Car body plants check pressed panels and body sides against their CAD data beside the line, because a measuring room is too slow and too far away. They need a robotic 3D scanning inspection cell: an enclosed station that scans a whole part unattended and shows the deviations to an operator outside. A forklift (tines 120 × 50 mm, 350 mm between centres) brings each part already clamped in its fixture.

The hall has dust, oil mist and 10 to 40 °C, and runs two shifts. Visitors walk past, so nobody may reach the moving machine. The scanner must give way to other measuring heads with an ISO 9409-1-63-4-M6 mount. The maker wants to repair the robot and the scanner from its own drawings for fifteen years; catalogue components inside them are welcome.

The maker is a special-machine builder with sheet, tube, welding, machining, coating and printing shops, and suppliers for castings, forgings, mouldings, extrusions, gears, drives and electronics.

| Target or limit | Value |
|---|---|
| Cells a year | 40 |
| Largest part | 2.6 × 1.2 m |
| Part, fixture and what carries them | 1,500 kg |
| Load on the robot's tool flange | 20 kg, centre within 100 mm |
| Measuring uncertainty over the part | 0.1 mm |
| Change from one side of the part to the other | 8 s |
| Loading opening | 2.8 m wide, 2.3 m high, opens in 5 s |
| Bay, without the operator's place | 5 × 5 m, 3.8 m high |
| Mass without load | 3 t |
| Supply | 400 V three-phase, 32 A socket |
| Safety | ISO 10218-2, stop functions PL d |

The designer's answer:

**What the panel asks of the room**

A part of 2.6 × 1.2 m has a half diagonal of 1.43 m. The scanner must reach every edge from about 300 mm away. The worst loads are 1,500 kg on the carrier, 20 kg on a fully stretched arm, and a forklift setting the load down roughly.

| Choice | Options | Decision |
|---|---|---|
| Covering the part | Fixed part and arm; arm on a rail; turntable | Turntable. With the arm 1.85 m from the part's middle, the far corner is 3.28 m away, but arm, scanner and stand-off reach 2.44 m. A rail along one side leaves the other hidden. |
| Locating the scanner | Arm encoders; optical tracker | Tracker. Play in one wrist axis alone uses up the 0.1 mm. |
| Closing the opening | Two swing leaves; sliding leaf; roll-up curtain | Curtain. Leaves of 1.55 m swing out of the 5 m bay; a 3.1 m sliding leaf needs 6.2 m of front. |
| Raising the arm | Separate pedestal; control cabinet | Cabinet. The arm needs 700 mm of height and the controls need a housing, so one floor area serves both. |

**Fitting the swing into 4.1 m**

The table stands left of centre toward the door, the arm in the right rear. From the table's axis to the closed door's bottom bar is 1.62 m, so the largest part turns with 190 mm to spare. Fixture rails start 762 mm above the floor and sweep over the 700 mm cabinet. The steel carrier below them turns at 734 mm radius, and the cabinet's corner is 762 mm away: 28 mm of clearance, inside the guarded space.

**Measuring the scanner, not trusting the arm**

Each of the two wrist meshes has about 0.016 mm of play. At J5 that is 2 × 0.016 / 63 rad, or 0.17 mm at the scanner, 328 mm from the axis. So two cameras 890 mm apart watch the scanner from a mast in the left rear corner, above the walls. The scanner sits in a cage of carbon tubes with twelve nodes and 60 reflective targets, so some face the tracker in most poses. Six domes on the fixture carry 48 more, which tell the tracker where the part lies. The tool plate can therefore drop onto two loosely fitting pins, 19.4 mm in 20 mm holes. A carbon bar with targets, kept on a stand, checks the scale.

**The arm, axis by axis**

The maker must be able to repair the arm from its own drawings, so I design the links and the wrist's spur gears, and buy motors, reducers and bearings. The lower arm is 790 mm, the elbow rises 250 mm and the forearm is 835 mm, so the wrist reaches 1,812 mm. Link masses are estimates: lower arm 56 kg, elbow 24, forearm 23, wrist head 3. Stretched level with 20 kg, J2 holds (56×0.35 + 24×0.8 + 23×1.39 + 3×1.67 + 20×1.86) × 9.81, about 1,110 N m.

| Axis | Needs | Motor × ratio, before losses | Joint rating |
|---|---|---|---|
| J1 | about 180 kg m² to accelerate | 12 × 114 = 1,370 N m | 980 N m, 5.4 rad/s² |
| J2 | 1,110 N m | 12 × 121 = 1,450 | 1,225 |
| J3 | 370 N m | 4 × 164 = 660 | 412 |
| J4 | 41 N m | 1.2 × 70 = 84 | 66 |
| J5 | 41 N m | 1.2 × 65 = 78 | 62 |
| J6 | 20 N m | 1.2 × 48 = 58 | 45 |
| J7 table | 1,025 kg m² to accelerate | 12 × 201 = 2,410 | 1,900 |

J1 to J3 and the table use bought cycloidal reducers with built-in main bearings. J4 to J6 use hypoid gearboxes, spur gears and crossed-roller bearings, which leave the middle of the wrist open for cables.

Base, turret and lower arm are cast iron; their weight sits low or close to J2. From the elbow outward every kilogram loads J2 and J3, so those castings are aluminium A356.

J2's peak of 3,060 N m reaches the floor through the cabinet. Over 0.8 m that is 3.8 kN on a row of three anchored feet, before any weight is counted.

**Carrying 1,500 kg**

The carrier is a frame of 50 × 100 × 4 mm tube on a 20 mm hub plate. If each quarter of the load (3.7 kN) sat on the outermost cross, 0.47 m beyond the inner one, the beam would see 1,730 N m. At its weakest section, the pin hole, that gives about 80 MPa in S235. The tool plate stands on 90 mm blocks, whose gaps are the fork pockets, at least 184 mm wide and 353 mm between centres, so the tines fit.

With 1,900 N m the loaded table reaches 30°/s in 0.3 s, so half a turn takes 6.3 s.

**Keeping people out**

Twelve sheet panels 762 mm wide and four columns close three sides to 2.42 m; the left wall has windows. The curtain winds on a 100 mm drum. Even at bare-drum radius, 680°/s lifts 2.59 m in 4.4 s. A light grid, coded door switches and two floor scanners feed a safety controller, with five stop buttons. The door doesn't shut on a person or behind one. How far a push bends the curtain toward a part turning 0.2 m behind it must be worked out; it may need stiffening bars.

**Pieces and processes at 40 cells a year**

| Family | Material | Process | What it asks of the shape |
|---|---|---|---|
| Walls, columns, covers, console | S235 sheet, mostly 2 mm | Laser, brake, weld, powder | Flat blanks, flanges for bolts |
| Cabinet, table and carrier frames | S235 tube and plate | Saw, laser, weld | Square cuts; reducer seats milled after welding |
| Arm links | Cast iron, A356 | Sand casting in printed cores, milling | 2 to 3 mm stock on machined faces; no draft |
| Wrist gears, idler pins | 42CrMo4 | Turning; hobbing for the gears, grinding for the pins | Teeth open to the hob |
| Fixture rails, door posts | 6063-T6 | Sawn lengths, drilled | Constant section |
| Motor covers, scanner nodes, tracker shells | PA12 | Powder printing | Hollow shapes without tools |
| Window panes | Polycarbonate | Routing | Flat |

The main bought parts are motors, reducers, bearings, the ground bevel set, cameras, laser projector, controllers, door gearmotor and safety devices.

**Cables through turning joints**

Two cables rise through a 42 mm pipe in J1, gripped below and above so that the length between them twists. A sleeved loop passes J2 over its axis, and another passes J3. The wrist motors' and scanner's leads run through a 50 mm passage in J4; the scanner's lead goes on through J5 and the hollow flange. The tracker, console, door and safety cables run under the wall ducts.

**Building and service**

Cabinet and table go down first, then fixture, arm from J1 outward, scanner, calibration stand, walls, door, tracker, console and cables. Once its lead is unplugged, the scanner comes off as a calibrated unit with four M6 screws, leaving an ISO 9409-1-63-4-M6 flange for other heads. Grease plugs stay reachable on the castings, some of them under the motor covers.

**Check against the brief**

| Target | Verdict |
|---|---|
| 40 a year | Only the extruded sections need series tools, their dies; shop hours are to be worked out |
| 2.6 × 1.2 m part | Met for turning: 1.43 m swing in 1.62 m; the scanner's view round the fixture to be tested |
| 1,500 kg | To be tested: the carrier sees only about 80 MPa, but a rough set-down, 14.7 kN landing 0.62 m off centre, doubles that and tilts the reducer with 9.1 kN m, to be checked against its rating |
| 20 kg on the flange | Not shown: by estimated link masses J2 and J3 both hold about nine tenths of their rating; true masses and acceleration must go into the sum |
| 0.1 mm | Missed without correction: from 20 to 40 °C a steel part grows 2,600 × 0.000012 × 20 = 0.62 mm. Add a part temperature sensor, then test |
| Side change in 8 s | Met for the table's half turn: 6.3 s; drawing the arm back and out again in the other 1.7 s is to be tested |
| Opening | Met: 3.1 × 2.6 m, 4.4 s and a short ramp |
| Bay | Met: about 4.2 × 4.4 m; drive box 3.18 m high, raised arm about 3.4 m |
| 3 t | Met by estimate: 2.3 t |
| Supply | Met: 5 kW, about 7 A a phase, behind a 20 A isolator |
| ISO 10218-2, PL d | Each function's PL to be calculated, then tested on the finished stop circuits |
| Dust, mist, 10 to 40 °C | To be tested, once the cabinet's heat with its one filter fan is worked out |
| Fifteen years' repair | Open: reducer life over two shifts and supply of spares |

These weak spots stay open:

- J3 to J6 have no hard stops; only the controller limits them. J4 to J6 need stops or the safe position check that J3 has.
- The wrist's spur teeth stay as hobbed; eccentric pins and shims set their play. Their flank life must be worked out.
- The J4 plate is reamed with its mates and can't be exchanged alone; a spare must be reamed in place.
- Without power, the curtain must be lifted by hand; it needs a catch to stay up.

A console that can fall isn't among them. On loose feet it would tip at 18°, and someone who pushes hard against its top could bring it down. So it is bolted to the floor like the cabinet, by four feet whose lugs stand out beside its base. A push of 500 N at the top, 1.53 m up, makes 765 N m; over the 0.51 m between front and rear feet that is 1.5 kN on two M12 anchors, before any weight is counted.

design.py (build123d, millimetres) builds the pieces and their assembly, and ends with product, the parts list, where each made piece names the folder of its shop programs. Its other words: bodies: what moves as one, the first standing still; joins: how the copies of a body hold; joints: a tree, each at 0 in the pose drawn; couples: gears, screws, belts and cables; cables: drawn only; order: each copy with the way it comes from, and how far; show: about six seconds of the product at work; stands: false if it is held, hung or bolted down; mounted: what a wall, door or bench holds; slings: cloth or cord fast to two bodies; carries: the load of its use; yearly: how many are made in a year; spec: the ratings, loads, sizes and flows of such a product; drives: what moves each axis; tools: tool points with their payload; tolerances: datums, sizes and fits that matter, by piece. Part 1 of 6:

FILE: design.py
"""Robotic 3D scanning inspection cell: six-axis arm with a laser scanner, turntable, tracker, enclosure and console."""
import math
from collections import defaultdict, namedtuple
from contextlib import contextmanager
from functools import cache
from itertools import combinations

from build123d import *


Cut = namedtuple("Cut", "kind side at size depth spots", defaults=[((0, 0),)])
Motor = namedtuple("Motor", "flange plate pilot circle screw shaft reach key stator brake coder centre draw")
Reducer = namedtuple("Reducer", "outer height pilot sunk circle screw output out_circle out_screw out_count bore face_ring")
Roller = namedtuple("Roller", "bore split outer width in_circle out_circle")


def circle_of(d, count, start=0, centre=(0, 0)):
    return [polar(d / 2, start + 360 * k / count, centre) for k in range(count)]


def polar(r, angle, centre=(0, 0)):
    return (centre[0] + r * math.cos(math.radians(angle)), centre[1] + r * math.sin(math.radians(angle)))


def grid(us, vs):
    return [(u, v) for u in us for v in vs]


def spaced(first, last, count):
    return [first + (last - first) * k / (count - 1) for k in range(count)]


# ---------------------------------------------------------------- sizes: standards
PITCH = {3: 0.5, 4: 0.7, 5: 0.8, 6: 1, 8: 1.25, 10: 1.5, 12: 1.75, 16: 2}  # ISO 261 coarse
CLEAR = {3: 3.4, 4: 4.5, 5: 5.5, 6: 6.6, 8: 9, 10: 11, 12: 13.5, 16: 17.5}  # ISO 273 medium
HEAD = {3: 5.5, 4: 7, 5: 8.5, 6: 10, 8: 13, 10: 16, 12: 18, 16: 24}  # ISO 4762
SOCKET = {3: 2.5, 4: 3, 5: 4, 6: 5, 8: 6, 10: 8, 12: 10, 16: 14}
BUTTON = {3: (5.7, 1.65), 4: (7.6, 2.2), 5: (9.5, 2.75), 6: (10.5, 3.3), 8: (14, 4.4)}  # ISO 7380
CLINCH = {3: (4.2, 6.3, 1.5), 4: (5.4, 7.9, 2), 6: (8.7, 11, 4)}  # self-clinching nuts: shank, body, height
RIVET_NUT = {6: (9, 14, 8), 10: (13, 21, 12)}  # flush blind rivet nuts: hole, length, thread
STOCK = 3  # machining stock on castings
TIGHT, SNUG, SEATED = 0.04, 0.03, 0.01  # interference of a pin, a keyed hub and a bearing ring
SPIGOT, LEAD_IN = 0.12, 0.5  # play of a large pilot; chamfer of seats and shaft ends
GROOVE = (5.2, 1.6)  # for an O-ring of 2: added diameter, depth
SEAL_BEAD = 1.5  # a sealing grommet's rib, which its bore squeezes flat
WASHER = {4: (4.3, 9, 0.8), 6: (6.4, 12, 1.6), 16: (17, 30, 3)}  # ISO 7089

# ---------------------------------------------------------------- sizes: arm
ARM_AT, CABINET_TOP = (1060, 960), 700
SHOULDER = (150, 525)
LOWER_ARM, ELBOW_RISE, FOREARM, FLANGE = 790, 250, 835, 100
POSE = {"J1": -33, "J2": 53, "J3": -21, "J4": 0, "J5": -39, "J6": -12}
# The controller counts J3 against the floor and keeps the arm clear of itself, cabinet and walls; each range here is the whole axis's
TRAVEL = {"J1": (-170, 170), "J2": (-100, 160), "J3": (-273, 185), "J4": (-200, 200), "J5": (-140, 140), "J6": (-270, 270)}

# Servo motors with the usual square flanges of 130, 90 and 60; the last two sizes are the shaft's DIN 332 thread and its screw's length
LARGE = Motor(130, 14, 110, 145, 8, 24, 55, 8, 140, 45, 35, 8, 60)
MEDIUM = Motor(90, 10, 80, 100, 6, 14, 32, 5, 105, 31, 28, 5, 35)
SMALL = Motor(60, 7, 50, 70, 5, 11, 25, 4, 72, 28, 25, 0, 0)
# Cycloidal reducers with the diameters and ratings of sizes 100C, 125N, 42N and 320E
WAIST_REDUCER = Reducer(250, 45, 210, 12, 230, 10, 200, 174, 10, 6, 72, 155)
SHOULDER_REDUCER = Reducer(221, 22, 182, 40, 201, 10, 160, 122, 12, 12, 42, 50)
ELBOW_REDUCER = Reducer(159, 22, 124, 36, 141, 8, 108, 80, 10, 6, 28, 50)
TABLE_REDUCER = Reducer(325, 38, 270, 60, 298, 12, 245, 200, 16, 6, 42, 50)
OUTPUT_PROUD, OUTPUT_PILOT = 5, 2
# Crossed-roller bearings RU124, RU85 and 60x110x14, and the double-row ball bearing 3203
ROLL_BEARING, BEND_BEARING, FLANGE_BEARING = Roller(80, 123, 165, 22, 97, 148), Roller(55, 85, 120, 15, 65, 105), Roller(60, 78, 110, 14, 0, 96)
BEVEL_BEARING, FLANGE_PILOT = Roller(17, 25, 40, 17.5, 0, 0), (86, 3)
SIX_OF_EIGHT = (45, 90, 135, 225, 270, 315)
# Teeth and ratios
MODULE, BEVEL_MODULE, BACKLASH = 1.5, 2, 0.03
# The wrist's meshes are set this much closer, to 0.016 of play: J5 and J6 by an eccentric idler pin and a shim, J4 by a paired pinion
MESH_SET, ECCENTRIC, SHIM = 0.06, 0.15, 0.5
WAIST_PINION, WAIST_WHEEL, ROLL_PINION, ROLL_WHEEL = 30, 96, 43, 86
WRIST_PINION, WRIST_IDLER, WRIST_WHEEL, BEVEL_PINION, BEVEL_CROWN = 26, 46, 84, 20, 40
REDUCTION = {"J1": 36.75, "J2": 121, "J3": 164, "J4": 35, "J5": 20, "J6": 7.5, "J7": 201}
HEAD_NECK, HEAD_FOOT, HEAD_HALF, HEAD_BORE = 42, 28, 25, 16  # hypoid gearbox with a hollow output
HEAD_HOLES, HEAD_DOWELS = grid((-14, 14), (-21, 21)), grid((-14, 14), (0,))

FOOT, FOOT_THICK, BASE_TOP, BASE_BACK = 343, 20, 222, -200
FOOT_HOLES = grid((-145, 145), (-145, 145))
PLATE_HOLES = grid((-75, 75), (50, 190))
SOCKETS, BATTERY_AT = [(-30, 100), (30, 100)], (0, 163)
TURRET_FLOOR, TURRET_DECK, TURRET_PAD, WEB_HOLE = 270, 322, 350, (38, 352)
WAIST_MOTOR = (-MODULE * (WAIST_PINION + WAIST_WHEEL) / 2, 0)
COVER_HALF, COVER_EAR, COVER_WALL = 73, 82, 3
WAIST_EARS = [(WAIST_MOTOR[0] - 40, COVER_EAR), (WAIST_MOTOR[0] + 40, COVER_EAR), (WAIST_MOTOR[0] - 40, -COVER_EAR)]
SHOULDER_EARS = circle_of(2 * COVER_EAR, 4, 0, SHOULDER)[:3]
CASE_FACE, ARM_FACE, SHOULDER_MOTOR, ELBOW_MOTOR = -95, -120, 20, -25
TURRET_BLOCK, TURRET_BLOCK_EARS, BLOCK_EARS, WAIST_ROOF, WAIST_MOUTH = (62, 80), [(-48, 0), (48, 0)], [(-30, 0), (30, 0)], 315, 150
RIM_FACE, RIM_PLUGS = -154, grid((-60, 60), (294,))
# A screw head under the turret meets a block on the base 2 degrees past each end of J1; further screws in the spare threads narrow the range
WAIST_STOPS, STOP_BLOCK, STOP_BLOCK_HOLES = [polar(142, a) for a in (180, 90, 135, 225, 270)], (129, 154), grid((141.5,), (-36, 36))
WAIST_PIPE_HOLES, WAIST_BORE, WAIST_LANES, GRIP_AT = circle_of(84, 4, 45), 42, [(14, -8), (12, 8)], -90
# Each grease room has an inlet and an outlet; J1's inlet runs from the rim's rear plug to WAIST_INLET
FILLERS, WAIST_INLET = {"J1": [(-2, 62)], "J2": [(SHOULDER[0], SHOULDER[1] - 84), polar(86, 76, SHOULDER)], "J3": [(0, 54), (0, -54)]}, -46
ARM_BACK, CORE_HOLES, BUMPER_AT = -220, [(-15, 246), (-15, 428), (-15, 610)], (-59, 140)
STOP_LUG, STOP_BEYOND, SADDLE_HOLES, SADDLE_FACE = 36, 18, grid((-15, 15), (0,)), -232  # the bumper meets a lug 3 degrees past each end of J2
STOP_LUGS = [polar(math.hypot(*BUMPER_AT), math.degrees(math.atan2(*BUMPER_AT[::-1])) - end - math.copysign(STOP_BEYOND, end), SHOULDER) for end in TRAVEL["J2"]]
LOWER_ARM_ROWS = [(0, 99, -229), (100, 90, -227), (175, 80, ARM_BACK), (250, 70, ARM_BACK), (710, 72, ARM_BACK), (790, 80, -188)]  # height, half width, outer face
DUCT_HOLES, SADDLES = grid((-42, 42), (200, 225, 575, 600)), (122, 688)

ROLL_BACK, ROLL_FRONT, ROLL_SEAT, ROLL_TEETH = 50, 222, 187, (155, 169)
ROLL_DRIVE_ANGLE = 252
ROLL_DRIVE = (124, *polar(MODULE * (ROLL_PINION + ROLL_WHEEL) / 2 - MESH_SET, ROLL_DRIVE_ANGLE, (0, ELBOW_RISE)))
ROLL_WHEEL_SPIN = (ROLL_DRIVE_ANGLE + (180 + (ROLL_DRIVE_ANGLE - 360) * ROLL_PINION) / ROLL_WHEEL) % (360 / ROLL_WHEEL)  # brings its teeth into mesh
ROLL_PLATE_HOLES, ROLL_PLATE_DOWELS = (grid((83, 182), rows) for rows in ((113, 203), (158,)))
ROLL_CAP_FACE, ROLL_CAP_TOP = 97, 143
ROLL_CAP_HOLES = [polar(40, a, ROLL_DRIVE[::2]) for a in (0, 180, 270)]
ROLL_LEADS = [(ROLL_DRIVE[0] + u, 119) for u in (-25, 25)]
ELBOW_SIDE, ELBOW_COVER_TOP = -28, 150
ELBOW_COVER = [(181, -52), (181, 97), (-30, 97), (-76, 72), (-80, -92), (38, -120), (66, -52)]
ELBOW_COVER_HOLES = [(-66, 62), (30, -106), (170, -41)]
ELBOW_BLOCK, ELBOW_ENTRY = (-25, -80), (10, 60)
ELBOW_NOSE, NOSE_HOLES, NOSE_SADDLE = 192, grid((-76, -54), (132,)), (270, -65, 106)
ELBOW_BLANKS, FOREARM_BLANKS = grid((112,), (228, 277)), {70: grid((400, 467, 534), (-45,)), 74: [(320, -20), (534, 10)]}  # threads for the user's fittings, shut by screws

FOREARM_ROOT, FOREARM_WALL, FOREARM_END, FOREARM_TOP = 224, 238, 570, 76
FOREARM_ROWS = [(221, 66, 66, 60), (250, 70, 70, 52), (320, 76, 74, 48), (573, 78, 74.5, 48)]  # along, half width, half height, corner
FOREARM_FLOOR, FOREARM_BLOCK = -64, 440
FOREARM_BORE, FOREARM_LANES = 56, [(12, 0), (5, 11)]  # seat of a grommet, and diameter and place of the cables in it
LID, LID_OPENING, GASKET_GAP = (289, 542, -44, 44), (312, 520, -27, 27), 0.8
LID_HOLES = grid(spaced(300, 531, 4), (-37, 37))
TIE_HOLES, TIE_DOWELS = grid((-30, 30), (-57, 57)), [(0, -60), (0, 60)]
WRIST_BACK, FORK_ROOT, FORK_HALF, CHEEK_BOSS, CHEEK = FOREARM_END - FOREARM, -115, 57, 50, 78
IDLER_AT = MESH_SET - MODULE * (WRIST_WHEEL + WRIST_IDLER) / 2
PINION_AT = IDLER_AT + MESH_SET - MODULE * (WRIST_IDLER + WRIST_PINION) / 2
WRIST_DRIVE, IDLER_FLOOR, WHEEL_FLOOR, WHEEL_TOP = 30.5, 58, 72, 84
CHEEK_TAIL, LEAD_ENTRY, GUARD_HOLES, GUARD_RISE = 93, (-128, 32), grid((-75,), (-42, 42)), 7
PIN_AT, PIN_FOOT, PIN_SUNK, PIN_BOSS = (IDLER_AT, ECCENTRIC), 22, 10, 34
BEVEL_TOP, RETAINER, RETAINER_HOLES = 70, (33, 62, 1.5), circle_of(50, 6)
BEVEL_FLOOR = BEVEL_TOP - BEVEL_BEARING.width
CHEEK_HOLES = [polar(70.5, a) for a in spaced(-100, 100, 6)] + [polar(59, a, (-CHEEK_TAIL, 0)) for a in (100, 165, 195, 260)]
HEAD_SIDE, HEAD_NOSE, CROWN_BACK, CROWN_WEB = 48, 72, 30, 18
PASSAGE, BEND_PASSAGE, BEND_CLAMP_HOLES, CROWN_HOLES = 50, 30, circle_of(44, 6), circle_of(50, 6)
FLANGE_BORE, FLANGE_RIM, TOOL_HOLES, TOOL_DOWEL = 40, 80, circle_of(63, 4, 45), circle_of(63, 1)  # ISO 9409-1-63-4-M6


def six(d):
    return [polar(d / 2, a) for a in SIX_OF_EIGHT]


def output_holes(r, centre=(0, 0)):
    return circle_of(r.out_circle, r.out_count, 180 / r.out_count, centre)


def ten(d, centre=(0, 0), spin=0):
    return circle_of(d, 10, spin, centre)


def led_seat(side, at, size, depth, centre=(0, 0)):
    """A locating bore with its lead-in; the boring head finishes those up to 100."""
    return [Cut("bore" if size <= 100 else "seat", side, at, size, depth, [centre]), Cut("lead", side, at, size, LEAD_IN, [centre])]


def zero_mark(side, at, r, angle, centre=(0, 0)):
    """A notch in a rim; an axis is mastered where those of its two links stand in line"""
    return Cut("slot", side, at, 4, 1, [polar(r + 6, angle, centre), polar(r - 2, angle, centre)])


def dowel_slot(side, at, d, depth, centre, angle=0):
    """Takes the dowel that sets the angle, and points at the dowel or pilot that sets the place"""
    return Cut("slot", side, at, d, depth, [polar(r, angle, centre) for r in (-0.5, 0.5)])


def motor_seat(m, side, at, centre):
    """Pilot bore, O-ring step and four threads."""
    return [Cut("seat", side, at, m.pilot, 6, [centre]), Cut("seat", side, at, m.pilot + GROOVE[0], GROOVE[1], [centre]),
            Cut("lead", side, at - (GROOVE[1] if side[0] == "+" else -GROOVE[1]), m.pilot, 0.3, [centre]),
            Cut("tap", side, at, m.screw, 2 * m.screw + 3, circle_of(m.circle, 4, 45, centre))]


def case_seat(r, side, at, centre=(0, 0)):
    return [*led_seat(side, at, r.pilot, r.sunk + 2, centre), Cut("tap", side, at, r.screw, 2 * r.screw + 2, circle_of(r.circle, 8, 22.5, centre))]


# What is machined on each casting: kind, side, level, size, depth, places. Tooling holes bolt it to the mill
BASE_CUTS = [
    Cut("tooling", "-Z", 190, 6.6, 35, circle_of(230, 4)), Cut("tooling", "+Z", FOOT_THICK + 2, 6.6, 25, grid((-112, 112), (-157, 157))),
    Cut("face", "-Z", 0, (-175, 175, -175, 175), STOCK), Cut("face", "+Z", BASE_TOP, 290, STOCK), *case_seat(WAIST_REDUCER, "+Z", BASE_TOP),
    Cut("face", "+Z", BASE_TOP, (118, 170, -62, 62), STOCK), Cut("tap", "+Z", BASE_TOP, 12, 22, STOP_BLOCK_HOLES),
    Cut("sink", "+Z", FOOT_THICK + 2, 30, 2, FOOT_HOLES), Cut("drill", "-Z", 0, CLEAR[16], FOOT_THICK + 3, FOOT_HOLES),
    Cut("face", "-X", BASE_BACK, (-92, 92, 28, 212), STOCK), Cut("tap", "-X", BASE_BACK, 6, 14, PLATE_HOLES)]
TURRET_CUTS = [
    Cut("tooling", "+Z", TURRET_DECK, 6.6, 55, [(95, 85), (-40, 124), (-40, -124), (50, -120)]),
    Cut("face", "-Z", TURRET_FLOOR, (-184, 164, -164, 164), STOCK), *led_seat("-Z", TURRET_FLOOR, WAIST_REDUCER.output, OUTPUT_PILOT),
    Cut("tap", "-Z", TURRET_FLOOR + OUTPUT_PILOT, 10, 23, output_holes(WAIST_REDUCER)),
    Cut("face", "+Z", TURRET_PAD, (-176, -17, -98, 98), STOCK), *motor_seat(LARGE, "+Z", TURRET_PAD, WAIST_MOTOR), Cut("tap", "+Z", TURRET_PAD, 5, 12, WAIST_EARS),
    Cut("seat", "-Z", TURRET_FLOOR + OUTPUT_PILOT, WAIST_MOUTH, 10), Cut("tap", "-Z", TURRET_FLOOR, 16, 28, WAIST_STOPS), zero_mark("-Z", TURRET_FLOOR, 153, 0),
    Cut("tap", "+Z", TURRET_DECK, 4, 10, [(TURRET_BLOCK[0] + u, TURRET_BLOCK[1]) for u, _ in TURRET_BLOCK_EARS]),
    Cut("seat", "-Z", WAIST_ROOF, 70, 8), Cut("tap", "+Z", TURRET_DECK, 10, 11, FILLERS["J1"]), Cut("drill", "-Y", RIM_FACE, 8.5, WAIST_INLET - RIM_FACE, RIM_PLUGS[:1]),
    Cut("face", "-Y", CASE_FACE, 226, STOCK, [SHOULDER]), *case_seat(SHOULDER_REDUCER, "-Y", CASE_FACE, SHOULDER),
    zero_mark("-Y", CASE_FACE, 110, 90, SHOULDER), Cut("sink", "-Y", RIM_FACE - 2, 20, 2, RIM_PLUGS), Cut("tap", "-Y", RIM_FACE, 10, 14, RIM_PLUGS),
    Cut("face", "+Y", SHOULDER_MOTOR, 198, STOCK, [SHOULDER]), *motor_seat(LARGE, "+Y", SHOULDER_MOTOR, SHOULDER), Cut("tap", "+Y", SHOULDER_MOTOR, 5, 12, SHOULDER_EARS),
    Cut("tap", "+Y", SHOULDER_MOTOR, 10, 11, FILLERS["J2"]), Cut("drill", "+Y", SHOULDER_MOTOR, 8.5, 74, FILLERS["J2"])]
HUB_HOLES, ELBOW_HOLES = output_holes(SHOULDER_REDUCER), output_holes(ELBOW_REDUCER, (0, LOWER_ARM))
HUB_WEB = -148
ARM_TOOLING = [(x + u, z) for x, z in CORE_HOLES[:2] for u in (-7, 7)]
LOWER_ARM_CUTS = [
    Cut("tooling", "-Y", ARM_BACK - 1, 6.6, 12, ARM_TOOLING),
    Cut("face", "+Y", ARM_FACE, 226, STOCK), *led_seat("+Y", ARM_FACE, SHOULDER_REDUCER.output, OUTPUT_PILOT), Cut("drill", "+Y", ARM_FACE, CLEAR[12], 31, HUB_HOLES),
    Cut("face", "+Y", ARM_FACE, 172, STOCK, [(0, LOWER_ARM)]), *led_seat("+Y", ARM_FACE, ELBOW_REDUCER.output, OUTPUT_PILOT, (0, LOWER_ARM)),
    Cut("drill", "+Y", ARM_FACE, CLEAR[10], 31, ELBOW_HOLES), Cut("face", "+Y", ARM_FACE, 50, STOCK, [BUMPER_AT]), Cut("tap", "+Y", ARM_FACE, 10, 16, [BUMPER_AT]),
    Cut("tap", "+Y", ARM_FACE - STOCK, 10, 13, [(7, 152)]), zero_mark("+Y", ARM_FACE, 110, 90), zero_mark("+Y", ARM_FACE, 82, 90, (0, LOWER_ARM)),
    Cut("sink", "-Y", HUB_WEB - 2, 20, 2, HUB_HOLES), Cut("sink", "-Y", HUB_WEB - 2, 18, 2, ELBOW_HOLES), Cut("tap", "-Y", ARM_BACK, 5, 13, DUCT_HOLES),
    Cut("tap", "-Y", SADDLE_FACE, 4, 9, [(u, z) for u, _ in SADDLE_HOLES for z in SADDLES])]
ROLL_AXIS = (0, ELBOW_RISE)
ELBOW_PLUGS = {"+Y": (141, 277), "-Y": (105, 60)}
ELBOW_CUTS = [
    Cut("tooling", "-Y", -92, 6.6, 64, [(144, -26), (144, 70), (-72, -58), (-25, 90)]),
    Cut("face", "-Y", CASE_FACE, 170, STOCK), *case_seat(ELBOW_REDUCER, "-Y", CASE_FACE),
    Cut("face", "-Y", CASE_FACE, (72, 193, 102, 214), STOCK), Cut("tap", "-Y", CASE_FACE, 5, 18, ROLL_PLATE_HOLES), Cut("tap", "-Y", -92, 10, 16, [ELBOW_PLUGS["-Y"]]),
    Cut("ream", "-Y", CASE_FACE, 5, 6, ROLL_PLATE_DOWELS), zero_mark("-Y", CASE_FACE, 80, 90),
    Cut("face", "+Y", ELBOW_MOTOR, 130, STOCK), *motor_seat(MEDIUM, "+Y", ELBOW_MOTOR, (0, 0)), Cut("tap", "+Y", ELBOW_MOTOR, 10, 11, FILLERS["J3"]), Cut("drill", "+Y", ELBOW_MOTOR, 8.5, 26, FILLERS["J3"]),
    Cut("tap", "+Y", ELBOW_SIDE, 5, 15, ELBOW_COVER_HOLES), Cut("tap", "+Y", ELBOW_SIDE, 4, 14, grid((ELBOW_BLOCK[0] - 30, ELBOW_BLOCK[0] + 30), (ELBOW_BLOCK[1],))),
    Cut("face", "+Y", ROLL_CAP_FACE, (74, 174, 108, 208), STOCK), Cut("tap", "+Y", ROLL_CAP_FACE, 4, 10, ROLL_CAP_HOLES), Cut("tap", "+Y", 92, 10, 16, [ELBOW_PLUGS["+Y"]]),
    Cut("face", "+X", ROLL_FRONT, 204, STOCK, [ROLL_AXIS]), *led_seat("+X", ROLL_FRONT, ROLL_BEARING.outer, ROLL_FRONT - ROLL_SEAT, ROLL_AXIS),
    Cut("tap", "+X", ROLL_SEAT, 5, 17, ten(ROLL_BEARING.out_circle, ROLL_AXIS)),
    Cut("seat", "+X", ROLL_BACK + 14, 70, 15, [ROLL_AXIS]), zero_mark("+X", ROLL_FRONT, 90, 90, ROLL_AXIS),
    Cut("face", "+X", ELBOW_NOSE, (-96, -36, 94, 148), 2), Cut("tap", "+X", ELBOW_NOSE, 5, 10, NOSE_HOLES), Cut("tap", "+Y", 92, 5, 13, ELBOW_BLANKS)]
BLOCK_HOLES = grid((FOREARM_BLOCK - 30, FOREARM_BLOCK + 30), (0,))
FOREARM_CUTS = [
    Cut("face", "-X", FOREARM_ROOT, 146, STOCK), *led_seat("-X", FOREARM_ROOT, 110, OUTPUT_PILOT), Cut("drill", "-X", FOREARM_ROOT, CLEAR[5], 15, ten(ROLL_BEARING.in_circle)),
    Cut("seat", "-X", FOREARM_ROOT + OUTPUT_PILOT, FOREARM_BORE, FOREARM_WALL - FOREARM_ROOT),
    Cut("face", "+X", FOREARM_END, (-82, 82, -80, 80), STOCK), Cut("tap", "+X", FOREARM_END, 8, 20, TIE_HOLES), Cut("ream", "+X", FOREARM_END, 6, 10, TIE_DOWELS),
    Cut("face", "+Z", FOREARM_TOP, (284, 546, -50, 50), STOCK), Cut("tap", "+Z", FOREARM_TOP, 4, 9, LID_HOLES),
    Cut("sink", "-Z", -75, 8, 2, BLOCK_HOLES), Cut("tap", "-Z", -73, 4, 11, BLOCK_HOLES), zero_mark("-X", FOREARM_ROOT, 66, 90),
    *[cut for at, spots in FOREARM_BLANKS.items() for cut in (Cut("sink", "+Y", 79, 9, 79 - at, spots), Cut("tap", "+Y", at, 4, 8, spots))]]
FOOT_SCREWS, FOOT_DOWELS = ([(side * WRIST_DRIVE + u, v) for side in (1, -1) for u, v in spots] for spots in (HEAD_HOLES, HEAD_DOWELS))
GEARBOX_FACE = PINION_AT + HEAD_FOOT + SHIM
WRIST_CUTS = [
    Cut("face", "-X", WRIST_BACK, (-82, 82, -80, 80), STOCK), Cut("ream", "-X", WRIST_BACK, 6, 10, TIE_DOWELS[:1]), Cut("drill", "-X", WRIST_BACK, CLEAR[8], 105, TIE_HOLES),
    Cut("face", "-X", GEARBOX_FACE, (-54, 54, -29, 29), STOCK), Cut("ream", "-X", GEARBOX_FACE, 5, 9, FOOT_DOWELS[1:3]),
    dowel_slot("-X", WRIST_BACK, 6, 9, TIE_DOWELS[1], 90), *(dowel_slot("-X", GEARBOX_FACE, 5, 6, at) for at in FOOT_DOWELS[::3]),
    Cut("sink", "+X", FORK_ROOT, 15, 26, TIE_HOLES), Cut("drill", "+X", FORK_ROOT - 26, CLEAR[8], 22, TIE_HOLES),
    Cut("drill", "-X", GEARBOX_FACE, CLEAR[5], 9, FOOT_SCREWS),
    *[cut for side, s in (("+Y", 1), ("-Y", -1)) for cut in (
        Cut("face", side, s * CHEEK, (-160, 82, -82, 82), STOCK), Cut("seat", side, s * CHEEK, 132, CHEEK - WHEEL_FLOOR),
        Cut("seat", side, s * CHEEK, 74, CHEEK - IDLER_FLOOR, [(IDLER_AT, 0)]), *led_seat(side, s * IDLER_FLOOR, PIN_FOOT, PIN_SUNK, PIN_AT),
        Cut("tap", side, s * (IDLER_FLOOR - PIN_SUNK), 6, 16, [PIN_AT]), Cut("tap", side, s * CHEEK, 4, 9, CHEEK_HOLES))],
    *led_seat("+Y", WHEEL_FLOOR, BEND_BEARING.outer, BEND_BEARING.width), Cut("tap", "+Y", FORK_HALF, 5, 9, six(BEND_BEARING.out_circle)),
    Cut("drill", "+Y", CHEEK, 12, 12, [LEAD_ENTRY]), Cut("tap", "+Y", CHEEK, 4, 10, GUARD_HOLES), zero_mark("+Y", CHEEK, 75, 0),
    Cut("seat", "-Y", -WHEEL_FLOOR, RETAINER[1] + 2, WHEEL_FLOOR - BEVEL_TOP), *led_seat("-Y", -BEVEL_TOP, BEVEL_BEARING.outer - 2 * SEATED, BEVEL_BEARING.width),
    Cut("seat", "-Y", -BEVEL_FLOOR, RETAINER[0], 4), Cut("tap", "-Y", -BEVEL_TOP, 3, 8, RETAINER_HOLES),
    Cut("seat", "-Y", -WHEEL_FLOOR, 26, 14, circle_of(96, 8, 22.5))]  # pockets that lighten the cheek and store grease
WRIST_HEAD_CUTS = [
    Cut("face", "+Y", HEAD_SIDE, 98, STOCK), *led_seat("+Y", HEAD_SIDE, 78, OUTPUT_PILOT), Cut("seat", "+Y", HEAD_SIDE, PASSAGE, 14),
    Cut("tap", "+Y", HEAD_SIDE - OUTPUT_PILOT, 5, 12, six(BEND_BEARING.in_circle)), Cut("seat", "-Y", -HEAD_SIDE, 47, 12),
    Cut("face", "+X", HEAD_NOSE, 114, STOCK), *led_seat("+X", HEAD_NOSE, FLANGE_PILOT[0], 7), Cut("tap", "+X", HEAD_NOSE, 5, 13, six(FLANGE_BEARING.out_circle)),
    zero_mark("+X", HEAD_NOSE, 55, 0)]
WRIST_PLUG, COVER_RIM = (-50, 30), 11
WRIST_COVER_CUTS = [
    Cut("face", "-Z", 0, (-160, 82, -82, 82), STOCK), Cut("drill", "-Z", 0, CLEAR[4], COVER_RIM, CHEEK_HOLES),
    Cut("sink", "+Z", 20, 16, 3, [WRIST_PLUG]), Cut("tap", "+Z", 17, 10, 12, [WRIST_PLUG])]

ROLL_SPACER = ROLL_DRIVE[1] - HEAD_FOOT - CASE_FACE
ROLL_SPACER_CUTS = [dowel_slot("-Z", 0, 5, 6, HEAD_DOWELS[1])]

# ---------------------------------------------------------------- sizes: scanner and tracker
SCANNER_AT, SCANNER_SWING = 228, 42
NODE_AT = {"Front node": (98, 70, 0), "Top node": (60, 0, 131), "Side node": (0, 126, 78)}  # one of each four
STRUT, STRUT_SETBACK, SPOKE_ROOT = 8, 16, 30
BENCH_HALF, CAMERA_AT = 7.5, 56
CAMERA_HOLES, LASER_HOLES, SHELL_HOLES, BRACKET_HOLES = [(-12, 0), (12, 0)], [(0, -21), (0, 21)], grid((-30, 30), (-78, 78)), [(-9, 0), (9, 0)]
SCANNER_PLUGS = [(8, 15), (12, 5), (12, -4), (12, -13)]  # lead, cameras and projector
SCANNER_BOARD_HOLES, SCANNER_BOARD_AT, LEAD_HOLE = [(-21, -16), (21, 16)], 48, (31, 36)
ADAPTER_BORE, ADAPTER_PILOT = 26, -3
ADAPTER_PROFILE = [(ADAPTER_BORE, ADAPTER_PILOT), (FLANGE_BORE - 0.04, ADAPTER_PILOT), (FLANGE_BORE - 0.04, 0), (100, 0), (100, 14), (ADAPTER_BORE, 14)]
BRACKET_FOOT = [(-41, 0), (-22, 0)]
BRACKET_SPINE = [(14, -31.5), (34, -31.5), (72, -90), *(polar(-r, SCANNER_SWING, (SCANNER_AT, 0)) for r in (150, BENCH_HALF))]
CHANGER, CHANGER_HOLES = 54, [(-18, 0), (18, 0)]
ADAPTER_CUTS = [Cut("sink", "+Z", 14, 11, 7, TOOL_HOLES), Cut("drill", "+Z", 14, CLEAR[6], 14, TOOL_HOLES), dowel_slot("-Z", 0, 6, 7, TOOL_DOWEL[0]), zero_mark("-Z", 0, 50, 0),
                Cut("sink", "-Z", ADAPTER_PILOT, 11, 9.5, BRACKET_FOOT), Cut("drill", "-Z", 6.5, CLEAR[6], 8, BRACKET_FOOT)]
MAST_AT, MAST_TOP, TRACKER_YAW, TRACKER_PITCH, TRACKER_PIVOT, TRACKER_RISE = (-1765, 1713), 2530, -40, 20, 150, 150
MAST_PLATE, MAST_ENTRY, MAST_EXIT, BEAM_ENTRY = 10, 20, MAST_TOP - 60, 18
BEAM, BEAM_HALF, TRACKER_HALF, LENS_AT, LENS_FACE, CAMERA_SEAT = 80, 400, 515, 445, 78, 10
LAMP_HOLES, LAMP_PLUG = [(-31, 0), (31, 0)], (0, -21)

# ---------------------------------------------------------------- sizes: enclosure and door
CELL, WALL_TOP, PANEL, RIB, SHEET, WALL_BEND = 4100, 2420, 762, 70, 2, 5
CORNER, END_COLUMN, EDGE, FACET, CAP = CELL / 2 - 2 * PANEL, 326, 100, 440, 495
DECK_HOLE = (CELL / 2 - MAST_AT[1], CELL / 2 + MAST_AT[0])
PANEL_LOW, PANEL_TOP, COLUMN_LOW, DECK_TOP = 40, 2290, 130, 1950
WALL_BOLTS, DECK_LEVELS = grid((35,), spaced(620, 2150, 4)), (CAP + 3, DECK_TOP)
COLUMN_FOOT, COLUMN_EARTH = (160, 160), (445, 112)
WINDOW = (-330, 330, 520, 1960)
PANE_HOLES = grid((-341, 341), spaced(509, 1971, 4)) + [(0, 509), (0, 1971)]
SPLICE_HOLES, SKIRT_FACE, SKIRT_HOLES = grid((-185, -25, 25, 185), (140,)), 170, grid((-320, 320), (395,))
LINER_SIDE, LINER_FRONT, LINER_HOLES = CORNER - 30, 180, grid((CORNER - 16,), spaced(560, 1880, 4))
BUTTONS = {"Start button": (395, 1400), "Stop button": (395, 1290), "Door button": (395, 1205), "Mode key": (395, 1120)}
INSIDE_BUTTONS, BUTTON_HOLE = {"Stop button": (20, 1290), "Door button": (20, 1205)}, 22.5
AREA_SCANNERS = {"rear floor": (-1150, 1800, 0), "front floor": (1800, -1420, -90)}  # place and heading
OPENING, DOOR_AT, POST, POST_TOP, DOOR_CLEAR = 3100, (-100, -2127), (110, 150), 2880, 2600
DRUM_AT, DRUM, ROLL, APRON_TOP, HEADER_TOP = (-68, 2985), 100, 134, 2920, 3100
DOOR_HALF, GUIDE_AT = OPENING / 2 + POST[0], (15.7, 2945)
DRUM_HALF = DOOR_HALF - 20
DRUM_HOLES, GEARMOTOR_HOLES, POST_BOLTS, DRUM_SLOT = circle_of(75, 2, 115, DRUM_AT), circle_of(150, 2, 0, DRUM_AT), grid((-45, 45), (2740, 2850)), 25
CURTAIN_HALF, GRID_SPAN, GRID_HOLES, SWITCH_HOLES = OPENING / 2 + 40, (170, 2000), grid((0,), (250, 1900)), grid((0,), (60, 110))
BOX_RIM, BOX_DEEP = [(95, 3180), (-150, 3180), (-190, 3140), (-190, 2600), (-150, 2560), (95, 2560)], 230
DRIVE_BOX_HOLES, DRIVE_BOX_GLAND = [(60, 2895), (60, 3082)], (76, -48)
BAR_HIGH, BEAD, BEAD_AT = 150, 8, 68  # the curtain's hem has a bead, which slides into a groove of the bottom bar
STUB_PROFILE = [(0, -20), (DRUM - 6, -20), (DRUM - 6, 0), (32, 0), (32, 28), (24.98, 28), (24.98, 120), (0, 120)]

# ---------------------------------------------------------------- sizes: cabinet and turntable
CABINET_AT, CABINET, CABINET_TUBE, CABINET_PLATE, CABINET_FLOOR, FEET = (870, 855), (460, 765), 60, 20, 95, 30
LEG_X, LEG_Y, DOOR_SEAM = CABINET[0] - SHEET - CABINET_TUBE / 2, CABINET[1] - SHEET - CABINET_TUBE / 2, 245
DOOR_LEVELS, HINGE_HOLES, LOCK_REACH = (220, 560), grid((-15, 15), (-21,)), 66
CABINET_LEGS, LEG_HOLES, ANCHOR, FLOOR_PLATE = grid((-LEG_X, LEG_X), (-LEG_Y, DOOR_SEAM, LEG_Y)), [(0, z + u) for z in DOOR_LEVELS for u, _ in HINGE_HOLES], 70, 5
DOOR_EDGE, CABINET_DOORS = LEG_Y + HINGE_HOLES[0][1], {"Cabinet door": (-1, 101), "Service door": (1, 57)}  # the end at which each is hinged, and its swing
GLAND_AT, FAN_AT, ISOLATOR_AT = (190, 460), (-240, 510), (60, 500)
ISOLATOR_FACE, ISOLATOR_DEEP, ISOLATOR_HOLES = 4.5 - CABINET[0], 44, grid((-52, 52), (-58, 58))
EARTH_STUDS, DOOR_EARTH, TABLE_EARTH, CONSOLE_EARTH = grid(spaced(-310, -10, 6), (210,)), (640, 300), (300, 120), (120, 310)
ENTRY_AT, UPPER_ENTRY, END_ENTRY, TOP_ENTRY, ROUND_ENTRY = (290, 215), 420, (75, 48), (60, 25), 30
# Cables through the cabinet's four entries: diameter and place
REAR_LANES = {"left eye": (5, -60), "right eye": (5, -49), "wall earth": (4, -38), "door": (12, -2), "network": (6, 12), "console": (8, 24), "console earth": (4, 36), "mains": (15, 54)}
SAFETY_LANES = {name: (d, 13 * k - 56) for k, (name, d) in enumerate({"rear floor": 5, "rear stop": 6, "start": 6, "stop": 6, "guard": 6, "front floor": 5, "console stop": 5, "pendant": 8}.items())}
FRONT_LANES, TOP_LANES = [(12, 20), (7, -20), (4, -45)], [(16, -30), (12, 36), (7, 23)]
UNITS = {  # half width, half length, height and place on the cabinet's floor
    "Arm controller": (161, 235, 400, (60, -120)), "Table amplifier": (86, 30, 380, (100, -500)), "Scanner controller": (170, 120, 90, (80, 480)),
    "Power supply": (62, 32, 125, (-240, -500)), "Contactor pair": (45, 45, 95, (-260, 60)), "Breaker row": (72, 40, 75, (-260, 330)), "Door inverter": (64, 54, 130, (-250, -250)),
    "Safety controller": (85, 55, 115, (-260, 500)), "Table battery": (30, 24, 60, (100, -620))}
TABLE_AT, TABLE_TUBE, TABLE_LEG, TABLE_DECK, HOUSING_TOP, HOUSING_LOW, KICK = (-85, -490), 80, (393, 408), 500, 525, 25, 175
TABLE_X, TABLE_Y = (v + TABLE_TUBE / 2 for v in TABLE_LEG)
FLANK = [(TABLE_X - 20, -TABLE_Y), (575, -TABLE_Y), (1413, 255), (1413, 578)]
BACK = [(-TABLE_X, TABLE_Y), (TABLE_X + 4, TABLE_Y), (500, 578)]
COVER_SCREWS, COVER_ROWS = (-TABLE_LEG[0], -130, 130, TABLE_LEG[0]), (KICK + 25, KICK - 25)
CARRIER, CARRIER_LOW, CARRIER_TOP, PALLET_TOP, PLATE_TOP = (595, 375), 560, 660, 750, 762
BLOCK_BEVEL = 8
TABLE_HOLES = output_holes(TABLE_REDUCER)
PIN_HOLE, PIN_PLAY = 20, 0.6  # the play lets any tool plate drop onto both pins; the targets on the fixture tell the tracker where it lies
LOCATING_PIN_PROFILE = [(0, -12), (PIN_HOLE - 0.1, -12), (PIN_HOLE - 0.1, -1), (PIN_HOLE - PIN_PLAY, 0), (PIN_HOLE - PIN_PLAY, 8), (10, 30), (0, 30)]
# Both seats of the reducer are milled after welding; a pin through the zero holes of hub and deck masters J7
TABLE_SEAT, HUB_LOW, TABLE_DOWEL, TABLE_ZERO = TABLE_DECK - 1, CARRIER_LOW - 20, [(100, 0)], [(0, 183)]
DECK_CUTS = [Cut("tooling", "+Z", TABLE_DECK, 6.6, 20, grid((-220, 220), (-220, 220))), Cut("face", "+Z", TABLE_SEAT, TABLE_REDUCER.outer + 5, 1), *led_seat("+Z", TABLE_SEAT, TABLE_REDUCER.pilot, 19.5)]
DECK_HOLES = [Cut("drill", "+Z", TABLE_DECK, d, 20, spots) for d, spots in ((TABLE_REDUCER.screw, circle_of(TABLE_REDUCER.circle, 8, 22.5)), (10, TABLE_ZERO), (6.2, [TABLE_EARTH]))]
HUB_CUTS = [Cut("tooling", "-Z", HUB_LOW, 6.6, 20, grid((-100, 100), (-170, 170))), *led_seat("-Z", HUB_LOW, TABLE_REDUCER.output, OUTPUT_PILOT)]
HUB_BORES = [Cut("drill", "-Z", HUB_LOW, CLEAR[16], 20, TABLE_HOLES), Cut("drill", "-Z", HUB_LOW, 10, 20, TABLE_DOWEL + TABLE_ZERO)]

# ---------------------------------------------------------------- sizes: fixture, calibration kit and console
MODULE_50, RAIL_TOP, RAIL_ENDS = 50, PLATE_TOP + 100, (-1210, 1270)
RAILS, CROSSINGS, STUB, RAIL_BOLTS = (-345, 15, 375), (-505, 765), 222, (-225, 225)
POSTS = [(-1130, 0), (-72, 0), (1245, 0), (-300, 1), (518, 1), (606, 1)]  # along, rail
CLAMP_POSTS = [(-1070, 0), (-360, 1), (1245, 1), (-1185, 1)]  # the last is a high one
POST_HIGH, CLAMP_POST_HIGH = 280, 170
POST_BRACKETS = {POSTS[k]: side for k, side in ((0, -1), (2, -1), (4, -1), (5, 1))}
SIDE_PLATE_AT, SIDE_PLATE_HOLES = 70, grid((-75, -25, 25, 75), (-25, 25))
CLAMP_SEAT, CLAMP_HOLES, CLAMP_REACH, PART_PIN, CLAMP_PIVOT, REST_HIGH, PART_SHEET = 10, grid((-15, 15), (-17, 17)), 60, 86, (10, 36), 10, 3
COUNTERSINK = 26.9  # for ISO 10642 M12
DOME_ROWS = [(0, 25), (3, 25), (19, 16)]  # height, and half width over the eight facets
BAR_HALF, STEM_AT, STEM_TOP, DOCK_HOLES = 520, 32, 210, grid((-25, 25), (880, 930))
KIT_AT, KIT_TOP, KIT_ARM, KIT_BAR, CRADLE_AT = (-30, 1380), 960, 725, (-125, 775), 290
CONSOLE_AT, CONSOLE_YAW, SCREEN_HIGH, SCREEN_TILT = (1748, -3038), -42, 1283, 15
CONSOLE_HALF, CONSOLE_BACK, CONSOLE_LOW, CONSOLE_DOOR, TRAY = 330, 330, 36, (-273, 262), 880
MONITOR_HOLES, CONSOLE_ENTRY = grid((-282, 282), (-120, 120)), (0, 80)
TRAY_PLATE, DOOR_SWING, HINGE_PIN = 4, 57, (-5, 3)
HATCH, HATCH_HOLES = (-240, 240, 130, 590), grid((-252, 252), spaced(118, 602, 3))
LOCKS, HINGES, PORTS = [(-250, 207), (250, 207)], (-243, 243), [(x, -201) for x in (128, 177, 226)]
PORT_HOLES = [(x + u, y) for x, y in PORTS for u in (-17, 17)]
CONSOLE_STOP, PENDANT_AT = (150, 1300), (CONSOLE_HALF, 150, 860)  # on the right side


# ---------------------------------------------------------------- sketches and features
WAY = {"+X": Vector(1, 0, 0), "+Y": Vector(0, 1, 0), "+Z": Vector(0, 0, 1), "-X": Vector(-1, 0, 0), "-Y": Vector(0, -1, 0), "-Z": Vector(0, 0, -1)}
CUT = Mode.SUBTRACT


def across(axis, at):
    """The sketch plane across an axis; its coordinates are the other two, in the order x, y, z."""
    return {"X": Plane.YZ.offset(at), "Y": Plane.XZ.offset(-at), "Z": Plane.XY.offset(at)}[axis[-1]]


def facing(side, at, spot=(0, 0), spin=0):
    """A place on that plane, with its z toward the side."""
    plane = across(side, at)
    return Location(Plane(plane.from_local_coords(tuple(spot)), plane.x_dir, WAY[side])) * Rot(0, 0, spin)


def disc(d, spots=((0, 0),)):
    with BuildSketch() as sketch:
        with Locations(*spots):
            Circle(d / 2)
    return sketch.sketch


def poly(points, r=0, c=0):
    area = sum(a[0] * b[1] - b[0] * a[1] for a, b in zip(points, [*points[1:], points[0]]))
    with BuildSketch() as sketch:
        Polygon(*(points if area > 0 else points[::-1]), align=None)
        if c:
            chamfer(sketch.vertices(), c)
        if r:
            fillet(sketch.vertices(), r)
    return sketch.sketch


def rect(u0, u1, v0, v1, r=0, c=0):
    return poly([(u0, v0), (u1, v0), (u1, v1), (u0, v1)], r, c)


def square(half_u, half_v, r=0, c=0, at=(0, 0)):
    return rect(at[0] - half_u, at[0] + half_u, at[1] - half_v, at[1] + half_v, r, c)


def slot(width, start, end):
    with BuildSketch() as sketch:
        SlotCenterPoint((Vector(start) + Vector(end)) / 2, start, width)
    return sketch.sketch


def egg(r, tail_r, tail):
    """A circle at the origin and a smaller one at x = -tail, joined by their tangents."""
    angle = 90 + math.degrees(math.asin((r - tail_r) / tail))
    a, b, c, d = polar(r, -angle), polar(r, angle), polar(tail_r, angle, (-tail, 0)), polar(tail_r, -angle, (-tail, 0))
    with BuildSketch() as sketch:
        with BuildLine():
            ThreePointArc(a, (r, 0), b)
            Line(b, c)
            ThreePointArc(c, (-tail - tail_r, 0), d)
            Line(d, a)
        make_face()
    return sketch.sketch


def pad(axis, start, end, outline, mode=Mode.ADD):
    extrude(across(axis, min(start, end)) * outline, abs(end - start), dir=WAY["+" + axis], mode=mode)


def blend(axis, rows, mode=Mode.ADD):
    loft([across(axis, at) * outline for at, outline in rows], ruled=True, mode=mode)


def broken(profile, lead):
    """A profile of (diameter, position) as (radius, position), with its outside corners chamfered."""
    points = [Vector(d / 2, z) for d, z in profile]
    corners = list(zip([points[-1], *points], points, [*points[1:], points[0]]))
    sense, outline = sum(b.cross(c).Z for _, b, c in corners), []
    for a, b, c in corners:
        edge = lead and b.X > 0 and (b - a).cross(c - b).Z * sense > 0 and min((a - b).length, (c - b).length) > 2.5 * lead
        outline += [b + (a - b).normalized() * lead, b + (c - b).normalized() * lead] if edge else [b]
    return [(p.X, p.Y) for p in outline]


def turned(profile, axis="Z", centre=(0, 0), mode=Mode.ADD, lead=0):
    place = Plane(facing("+" + axis, 0, centre))
    section = Plane(place.origin, place.x_dir, -place.y_dir) * poly(broken(profile, lead))
    revolve(section, Axis(place.origin, place.z_dir), mode=mode)


def ring(bore, outer, start, end, lead=0):
    turned([(bore, start), (outer, start), (outer, end), (bore, end)], lead=lead)


def machine(*cuts):
    """Faces stand above their level; seats and holes go down from it. Threads and reamed holes end in their pilot drill's hole."""
    for kind, side, at, size, depth, spots in cuts:
        out = 1 if side[0] == "+" else -1
        if kind == "face":
            pad(side[1], at, at + out * (depth + 1), rect(*size, r=10) if isinstance(size, tuple) else disc(size, spots), CUT)
        elif kind == "slot":
            pad(side[1], at, at - out * depth, slot(size, *spots), CUT)
        elif kind == "lead":
            turned([(0, at), (size + 2 * depth, at), (size - 0.2, at - out * (depth + 0.1)), (0, at - out * (depth + 0.1))], side[1], spots[0], CUT)
        else:
            pad(side[1], at, at - out * depth, disc(size, spots), CUT)
        if kind in ("tap", "ream"):
            d, more = (round(size - PITCH[size], 1), 2 * PITCH[size]) if kind == "tap" else (size - 0.2, 1)
            pad(side[1], at, at - out * (depth + more), disc(d, spots), CUT)


def flank(module, teeth, r):
    """Half the angle that an involute tooth takes at radius r, in degrees."""
    pressure, pitch = math.radians(20), module * teeth / 2
    roll = math.acos(min(1, pitch * math.cos(pressure) / r))
    return math.degrees((math.pi * module / 2 - BACKLASH) / (2 * pitch) + math.tan(pressure) - pressure - math.tan(roll) + roll)


def cut_teeth(teeth, start, end):
    """Spur teeth, the first on +x."""
    radii = [MODULE * (teeth / 2 + k) for k in (-1.25, -0.1, 1.1)]
    side = [polar(r, 180 / teeth - flank(MODULE, teeth, r)) for r in radii]
    other = [(x, -y) for x, y in side]
    with BuildSketch() as gap:
        with BuildLine():
            ThreePointArc(*side)
            Line(side[2], other[2])
            ThreePointArc(*other[::-1])
            Line(other[0], side[0])
        make_face()
    pad("Z", start, end, Sketch([Rot(0, 0, 360 * (k + 0.5) / teeth) * gap.face() for k in range(teeth)]), CUT)


def bevel_teeth(teeth, mate, toe=0.78):
    """Straight bevel teeth about z with their apex at the origin, the first on +x."""
    cone = math.atan2(teeth, mate)
    virtual, reach = teeth / math.cos(cone), BEVEL_MODULE * math.hypot(teeth, mate) / 2
    side = [polar(r, flank(BEVEL_MODULE, virtual, r) * 0.96, (-BEVEL_MODULE * virtual / 2, 0)) for r in (BEVEL_MODULE * (virtual / 2 + k) for k in (-1.6, -0.6, 0, 0.5, 1))]
    tooth, line = side + [(x, -y) for x, y in side[::-1]], Vector(math.sin(cone), 0, math.cos(cone))
    ends = [Plane(line * reach * f, (math.cos(cone), 0, -math.sin(cone)), line) * poly([(x * f, y * f) for x, y in tooth]) for f in (toe, 1)]
    one = loft(ends, ruled=True, mode=Mode.PRIVATE)
    add([Rot(0, 0, 360 * k / teeth) * one for k in range(teeth)])


# ---------------------------------------------------------------- standard parts
def hex_socket(across_flats, top, depth):
    pad("Z", top - depth, top, poly(circle_of(across_flats / math.cos(math.pi / 6), 6)), CUT)


def make_screw(d, length):
    with BuildPart() as part:
        turned([(0, -length), (d, -length), (d, 0), (HEAD[d], 0), (HEAD[d], d), (0, d)])
        hex_socket(SOCKET[d], d, 0.55 * d)
    return part.part


def make_button_screw(d, length):
    head, high = BUTTON[d]
    with BuildPart() as part:
        turned([(0, -length), (d, -length), (d, 0), (head, 0), (0.9 * head, 0.4 * high), (0.45 * head, high), (0, high)])
        hex_socket(0.6 * d, high, 0.6 * high)
    return part.part


def make_sunk_screw(d, length):
    with BuildPart() as part:
        turned([(0, -length), (d, -length), (d, -0.62 * d), (2.24 * d, 0), (0, 0)])
        hex_socket(SOCKET[d] - 2, 0, 0.36 * d)
    return part.part


def make_nut(d, across_flats, high):
    with BuildPart() as part:
        pad("Z", 0, high, poly(circle_of(across_flats / math.cos(math.pi / 6), 6)))
        pad("Z", 0, high, disc(d), CUT)
    return part.part


def make_clinch_nut(d):
    shank, body, high = CLINCH[d]
    with BuildPart() as part:
        turned([(d, -0.9), (shank, -0.9), (shank, 0), (body, 0), (body, high), (d, high)])
    return part.part


def make_rivet_nut(d):
    hole, length, thread = RIVET_NUT[d]
    with BuildPart() as part:  # setting it raises a bulge behind the wall, which is left off
        turned([(d, -length), (hole, -length), (hole, 0), (d + 1, 0), (d + 1, thread - length), (d, thread - length)])
    return part.part


def make_flange_nut():
    with BuildPart() as part:
        add(make_nut(4, 7, 5.5))
        ring(4, 10, 0, 1)
    return part.part


def make_ring(bore, outer, width, lead=0):
    """Pins, spacers, seals and the rings of ball bearings."""
    with BuildPart() as part:
        ring(bore, outer, 0, width, lead)
    return part.part


def make_o_ring(bore, cord=2):
    with BuildPart() as part:
        Torus((bore + cord) / 2, cord / 2)
    return part.part


def make_screw_plug():
    with BuildPart() as part:
        turned([(0, -8), (10, -8), (10, 0), (15, 0), (15, 3), (0, 3)])
        hex_socket(5, 3, 5)
    return part.part


# ---------------------------------------------------------------- motors, reducers and bearings
def make_stator(m):
    half = m.flange / 2
    with BuildPart() as part:
        pad("Z", -m.plate, 0, square(half, half, c=half / 6))
        pad("Z", 0, 3, disc(m.pilot))
        pad("Z", -m.stator, -m.plate, square(half, half, c=0.64 * half))
        pad("Z", -m.stator, 3, disc(m.shaft + 0.1), CUT)
        pad("Z", 9 - m.stator, -m.plate - 4, disc(half + 1), CUT)
        pad("Z", -m.plate, 0, disc(CLEAR[m.screw], circle_of(m.circle, 4, 45)), CUT)
    return part.part


def make_rotor(m):
    with BuildPart() as part:
        pad("Z", -m.stator - m.brake - 10, m.reach, disc(m.shaft))
        pad("Z", 9.1 - m.stator, -m.plate - 4.1, disc(m.flange / 2))
        pad("Z", 10, m.reach, rect(0, m.shaft / 2 + 0.375 * m.key, -m.key / 2, m.key / 2))  # DIN 6885 key
        if m.centre:
            pad("Z", m.reach - 2.5 * m.centre, m.reach, disc(m.centre), CUT)
    return part.part

def make_brake(m):
    with BuildPart() as part:
        pad("Z", -m.stator - m.brake, -m.stator, square(m.flange / 2, m.flange / 2, c=0.32 * m.flange))
        pad("Z", -m.stator - m.brake - 12, -m.stator - m.brake, square(m.flange / 8, m.flange / 16, at=(0, 0.42 * m.flange)))  # power and brake socket
        pad("Z", -m.stator - m.brake, -m.stator, disc(m.shaft + 0.1), CUT)
    return part.part


def make_encoder(m):
    front = -m.stator - m.brake
    with BuildPart() as part:
        ring(0, 0.64 * m.flange, front - m.coder, front, lead=2)
        pad("Z", front - 12, front - 2, square(m.flange / 10, m.flange / 10, at=(0, -0.38 * m.flange)))  # signal socket
        pad("Z", front - 11, front, disc(m.shaft + 0.1), CUT)
    return part.part


def keyed_bore(d, key, start, end):
    pad("Z", start, end, disc(d), CUT)
    pad("Z", start, end, rect(0, d / 2 + 0.4 * key, -key / 2, key / 2), CUT)


def ring_groove(bore, low):
    turned([(bore, low), (bore + GROOVE[0], low), (bore + GROOVE[0], low + GROOVE[1]), (bore, low + GROOVE[1])], mode=CUT)


def make_reducer_case(r):
    with BuildPart() as part:
        turned([(r.output, -r.sunk), (r.pilot - SPIGOT, -r.sunk), (r.pilot - SPIGOT, 0), (r.outer, 0), (r.outer, r.height), (r.output, r.height)], lead=0.5)
        pad("Z", 4, 14, disc(r.output + 8.1), CUT)  # track of the main bearing
        if r is not TABLE_REDUCER:
            ring_groove(r.pilot, 0)
        holes = circle_of(r.circle, 8, 22.5)
        machine(Cut("sink", "+Z", r.height, HEAD[r.screw] + 1, r.screw + 1, holes), Cut("drill", "+Z", r.height, CLEAR[r.screw], r.height, holes))
        if r is TABLE_REDUCER:
            pad("Z", -r.sunk - 25, -r.sunk, disc(r.pilot - 1))  # motor flange
            pad("Z", -r.sunk - 25, -r.sunk, disc(60), CUT)
            machine(*motor_seat(LARGE, "-Z", -r.sunk - 25, (0, 0)))
    return part.part


def make_reducer_output(r):
    top, holes = r.height + OUTPUT_PROUD, output_holes(r)
    with BuildPart() as part:
        ring(r.bore, r.output - SPIGOT, 2 - r.sunk, top, lead=0.5)
        ring(r.output - 1, r.output + 8, 4.05, 13.95)
        ring_groove(r.face_ring, top - GROOVE[1])
        if r is WAIST_REDUCER:
            pad("Z", -r.sunk, top, disc(CLEAR[r.out_screw], holes), CUT)
            pad("Z", -r.sunk, 12 - r.sunk, disc(4, WAIST_PIPE_HOLES), CUT)
        else:
            pad("Z", top - 28, top, disc(r.out_screw, holes), CUT)
        if r is TABLE_REDUCER:
            pad("Z", top - 16, top, disc(10, TABLE_DOWEL), CUT)
    return part.part


def draw_seat(m):
    """Where the head of the screw bears that draws an input gear onto its motor's shaft."""
    return m.reach - 2 * m.centre + m.draw


def make_reducer_input(r, m, length):
    with BuildPart() as part:
        ring(0, r.bore - 1, 6, length, lead=0.5)
        keyed_bore(m.shaft, m.key, 6, m.reach)
        pad("Z", m.reach, length, disc(CLEAR[m.centre]), CUT)
        pad("Z", draw_seat(m), length, disc(HEAD[m.centre] + 2), CUT)
    return part.part


def make_centre_gear():
    top = WAIST_REDUCER.height + OUTPUT_PROUD
    with BuildPart() as part:
        turned([(PASSAGE, -7), (71.9, -7), (71.9, top + 0.1), (80, top + 0.1), (80, 70), (MODULE * (WAIST_WHEEL + 2), 70), (MODULE * (WAIST_WHEEL + 2), 90), (55, 90), (55, 102), (53, 104), (PASSAGE, 104)])
        cut_teeth(WAIST_WHEEL, 70, 90)
    return part.part


def make_gearbox_case():
    with BuildPart() as part:
        pad("Z", -30, HEAD_FOOT, square(HEAD_HALF, 30, c=3))
        pad("Z", -HEAD_NECK, -30, square(30, 30, c=4))
        pad("X", 3 - HEAD_HALF, HEAD_HALF, disc(28.1), CUT)
        pad("X", -20.1, -11.9, disc(42), CUT)
        pad("Z", -HEAD_NECK, 0, disc(18.1), CUT)
        pad("Z", -HEAD_NECK, 3.5 - HEAD_NECK, disc(SMALL.pilot), CUT)
        pad("Z", -HEAD_NECK, 11 - HEAD_NECK, disc(5, circle_of(SMALL.circle, 4, 45)), CUT)
        pad("Z", HEAD_FOOT - 12, HEAD_FOOT, disc(5, HEAD_HOLES), CUT)
        pad("Z", HEAD_FOOT - 6, HEAD_FOOT, disc(5, HEAD_DOWELS), CUT)
    return part.part


def make_gearbox_output():
    with BuildPart() as part:
        pad("X", 4 - HEAD_HALF, HEAD_HALF + 1, disc(28))
        pad("X", -20, -12, disc(41))  # hypoid wheel
        pad("X", -8, HEAD_HALF + 1, disc(HEAD_BORE), CUT)
        pad("X", -8, 14, rect(-2.5, 2.5, HEAD_BORE / 2 - 2.8, 10))  # key
    return part.part


def make_gearbox_input():
    with BuildPart() as part:
        pad("Z", 5, HEAD_NECK - 14.1, disc(18))
        keyed_bore(SMALL.shaft, SMALL.key, 5, SMALL.reach)
    return part.part


def bearing_holes(b, circle):
    return ten(circle) if b is ROLL_BEARING else circle_of(circle, 8)


def make_roller_outer(b):
    with BuildPart() as part:
        bore, outer, middle = b.split + 0.1, b.outer - SPIGOT * (b is not BEVEL_BEARING), b.width / 2
        turned([(bore, 0), (outer, 0), (outer, b.width), (bore, b.width), (bore, middle + 2), (bore + 4, middle), (bore, middle - 2)])
        if b is FLANGE_BEARING:
            ring(bore, FLANGE_PILOT[0] - SNUG, -FLANGE_PILOT[1], 0)
        if b.out_circle:
            holes = bearing_holes(b, b.out_circle)
            machine(Cut("sink", "+Z", b.width, 9.5, 5.5, holes), Cut("drill", "+Z", b.width, CLEAR[5], b.width, holes))
    return part.part


def make_roller_inner(b):
    with BuildPart() as part:
        middle = b.width / 2
        turned([(b.bore, 0), (b.split, 0), (b.split, middle - 2), (b.split + 4, middle), (b.split, middle + 2), (b.split, b.width), (b.bore, b.width)])
        if b.in_circle:
            pad("Z", 0, b.width, disc(5 if b is BEND_BEARING else CLEAR[5], bearing_holes(b, b.in_circle)), CUT)  # those of the RU85 are tapped, and stay empty
    return part.part


def make_junction_block():
    with BuildPart() as part:
        pad("Z", 0, 4, square(36, 10, r=3))
        pad("Z", 0, 22, square(26, 12, r=2))
        pad("Z", 18, 22, square(24, 10, c=2), CUT)  # keyed socket
        pad("Z", 0, 4, disc(CLEAR[4], BLOCK_EARS), CUT)
    return part.part


def make_turret_connector():
    with BuildPart() as part:
        pad("Z", 0, 4, square(54, 10, r=3))
        pad("Z", 0, 34, square(42, 22, r=4))
        pad("Z", 30, 34, rect(-39, 12, -19, 19, c=3), CUT)  # keyed sockets: on top for the waist's cables and J1, at the sides for the harness and J2
        pad("Y", -22, -18, square(14, 11, c=3, at=(-10, 17)), CUT)
        pad("Y", 18, 22, square(14, 8, c=2, at=(24, 17)), CUT)
        pad("Z", 0, 4, disc(CLEAR[4], TURRET_BLOCK_EARS), CUT)
    return part.part


# ---------------------------------------------------------------- sheet metal
def shifted(points, by, closed=False):
    """The polyline moved to its left."""
    p = [Vector(*q) for q in points]
    lefts = [Vector(0, 0, 1).cross(b - a).normalized() for a, b in zip(p, p[1:] + p[:closed])]
    pairs = zip([lefts[-1], *lefts], lefts) if closed else zip([lefts[0], *lefts], [*lefts, lefts[-1]])
    return [tuple(q + (m + n) * (by / (1 + m.dot(n))))[:2] for q, (m, n) in zip(p, pairs)]


def inset(points, by):
    return shifted(points, by, closed=True)


def strip(points, t, radius=None):
    """Section of a bent sheet that lies t to the left of the polyline; the inside radius is one thickness unless it is given."""
    far, p = shifted(points, t), [Vector(*q) for q in points]
    with BuildSketch() as sketch:
        add(poly([*points, *far[::-1]]))
        for k in range(1, len(p) - 1):
            inside = (p[k] - p[k - 1]).cross(p[k + 1] - p[k]).Z * t < 0
            for corner, outer in ((p[k], not inside), (Vector(*far[k]), inside)):
                fillet(min(sketch.vertices(), key=lambda v: (Vector(v) - corner).length), (radius or abs(t)) + outer * abs(t))
    return sketch.sketch
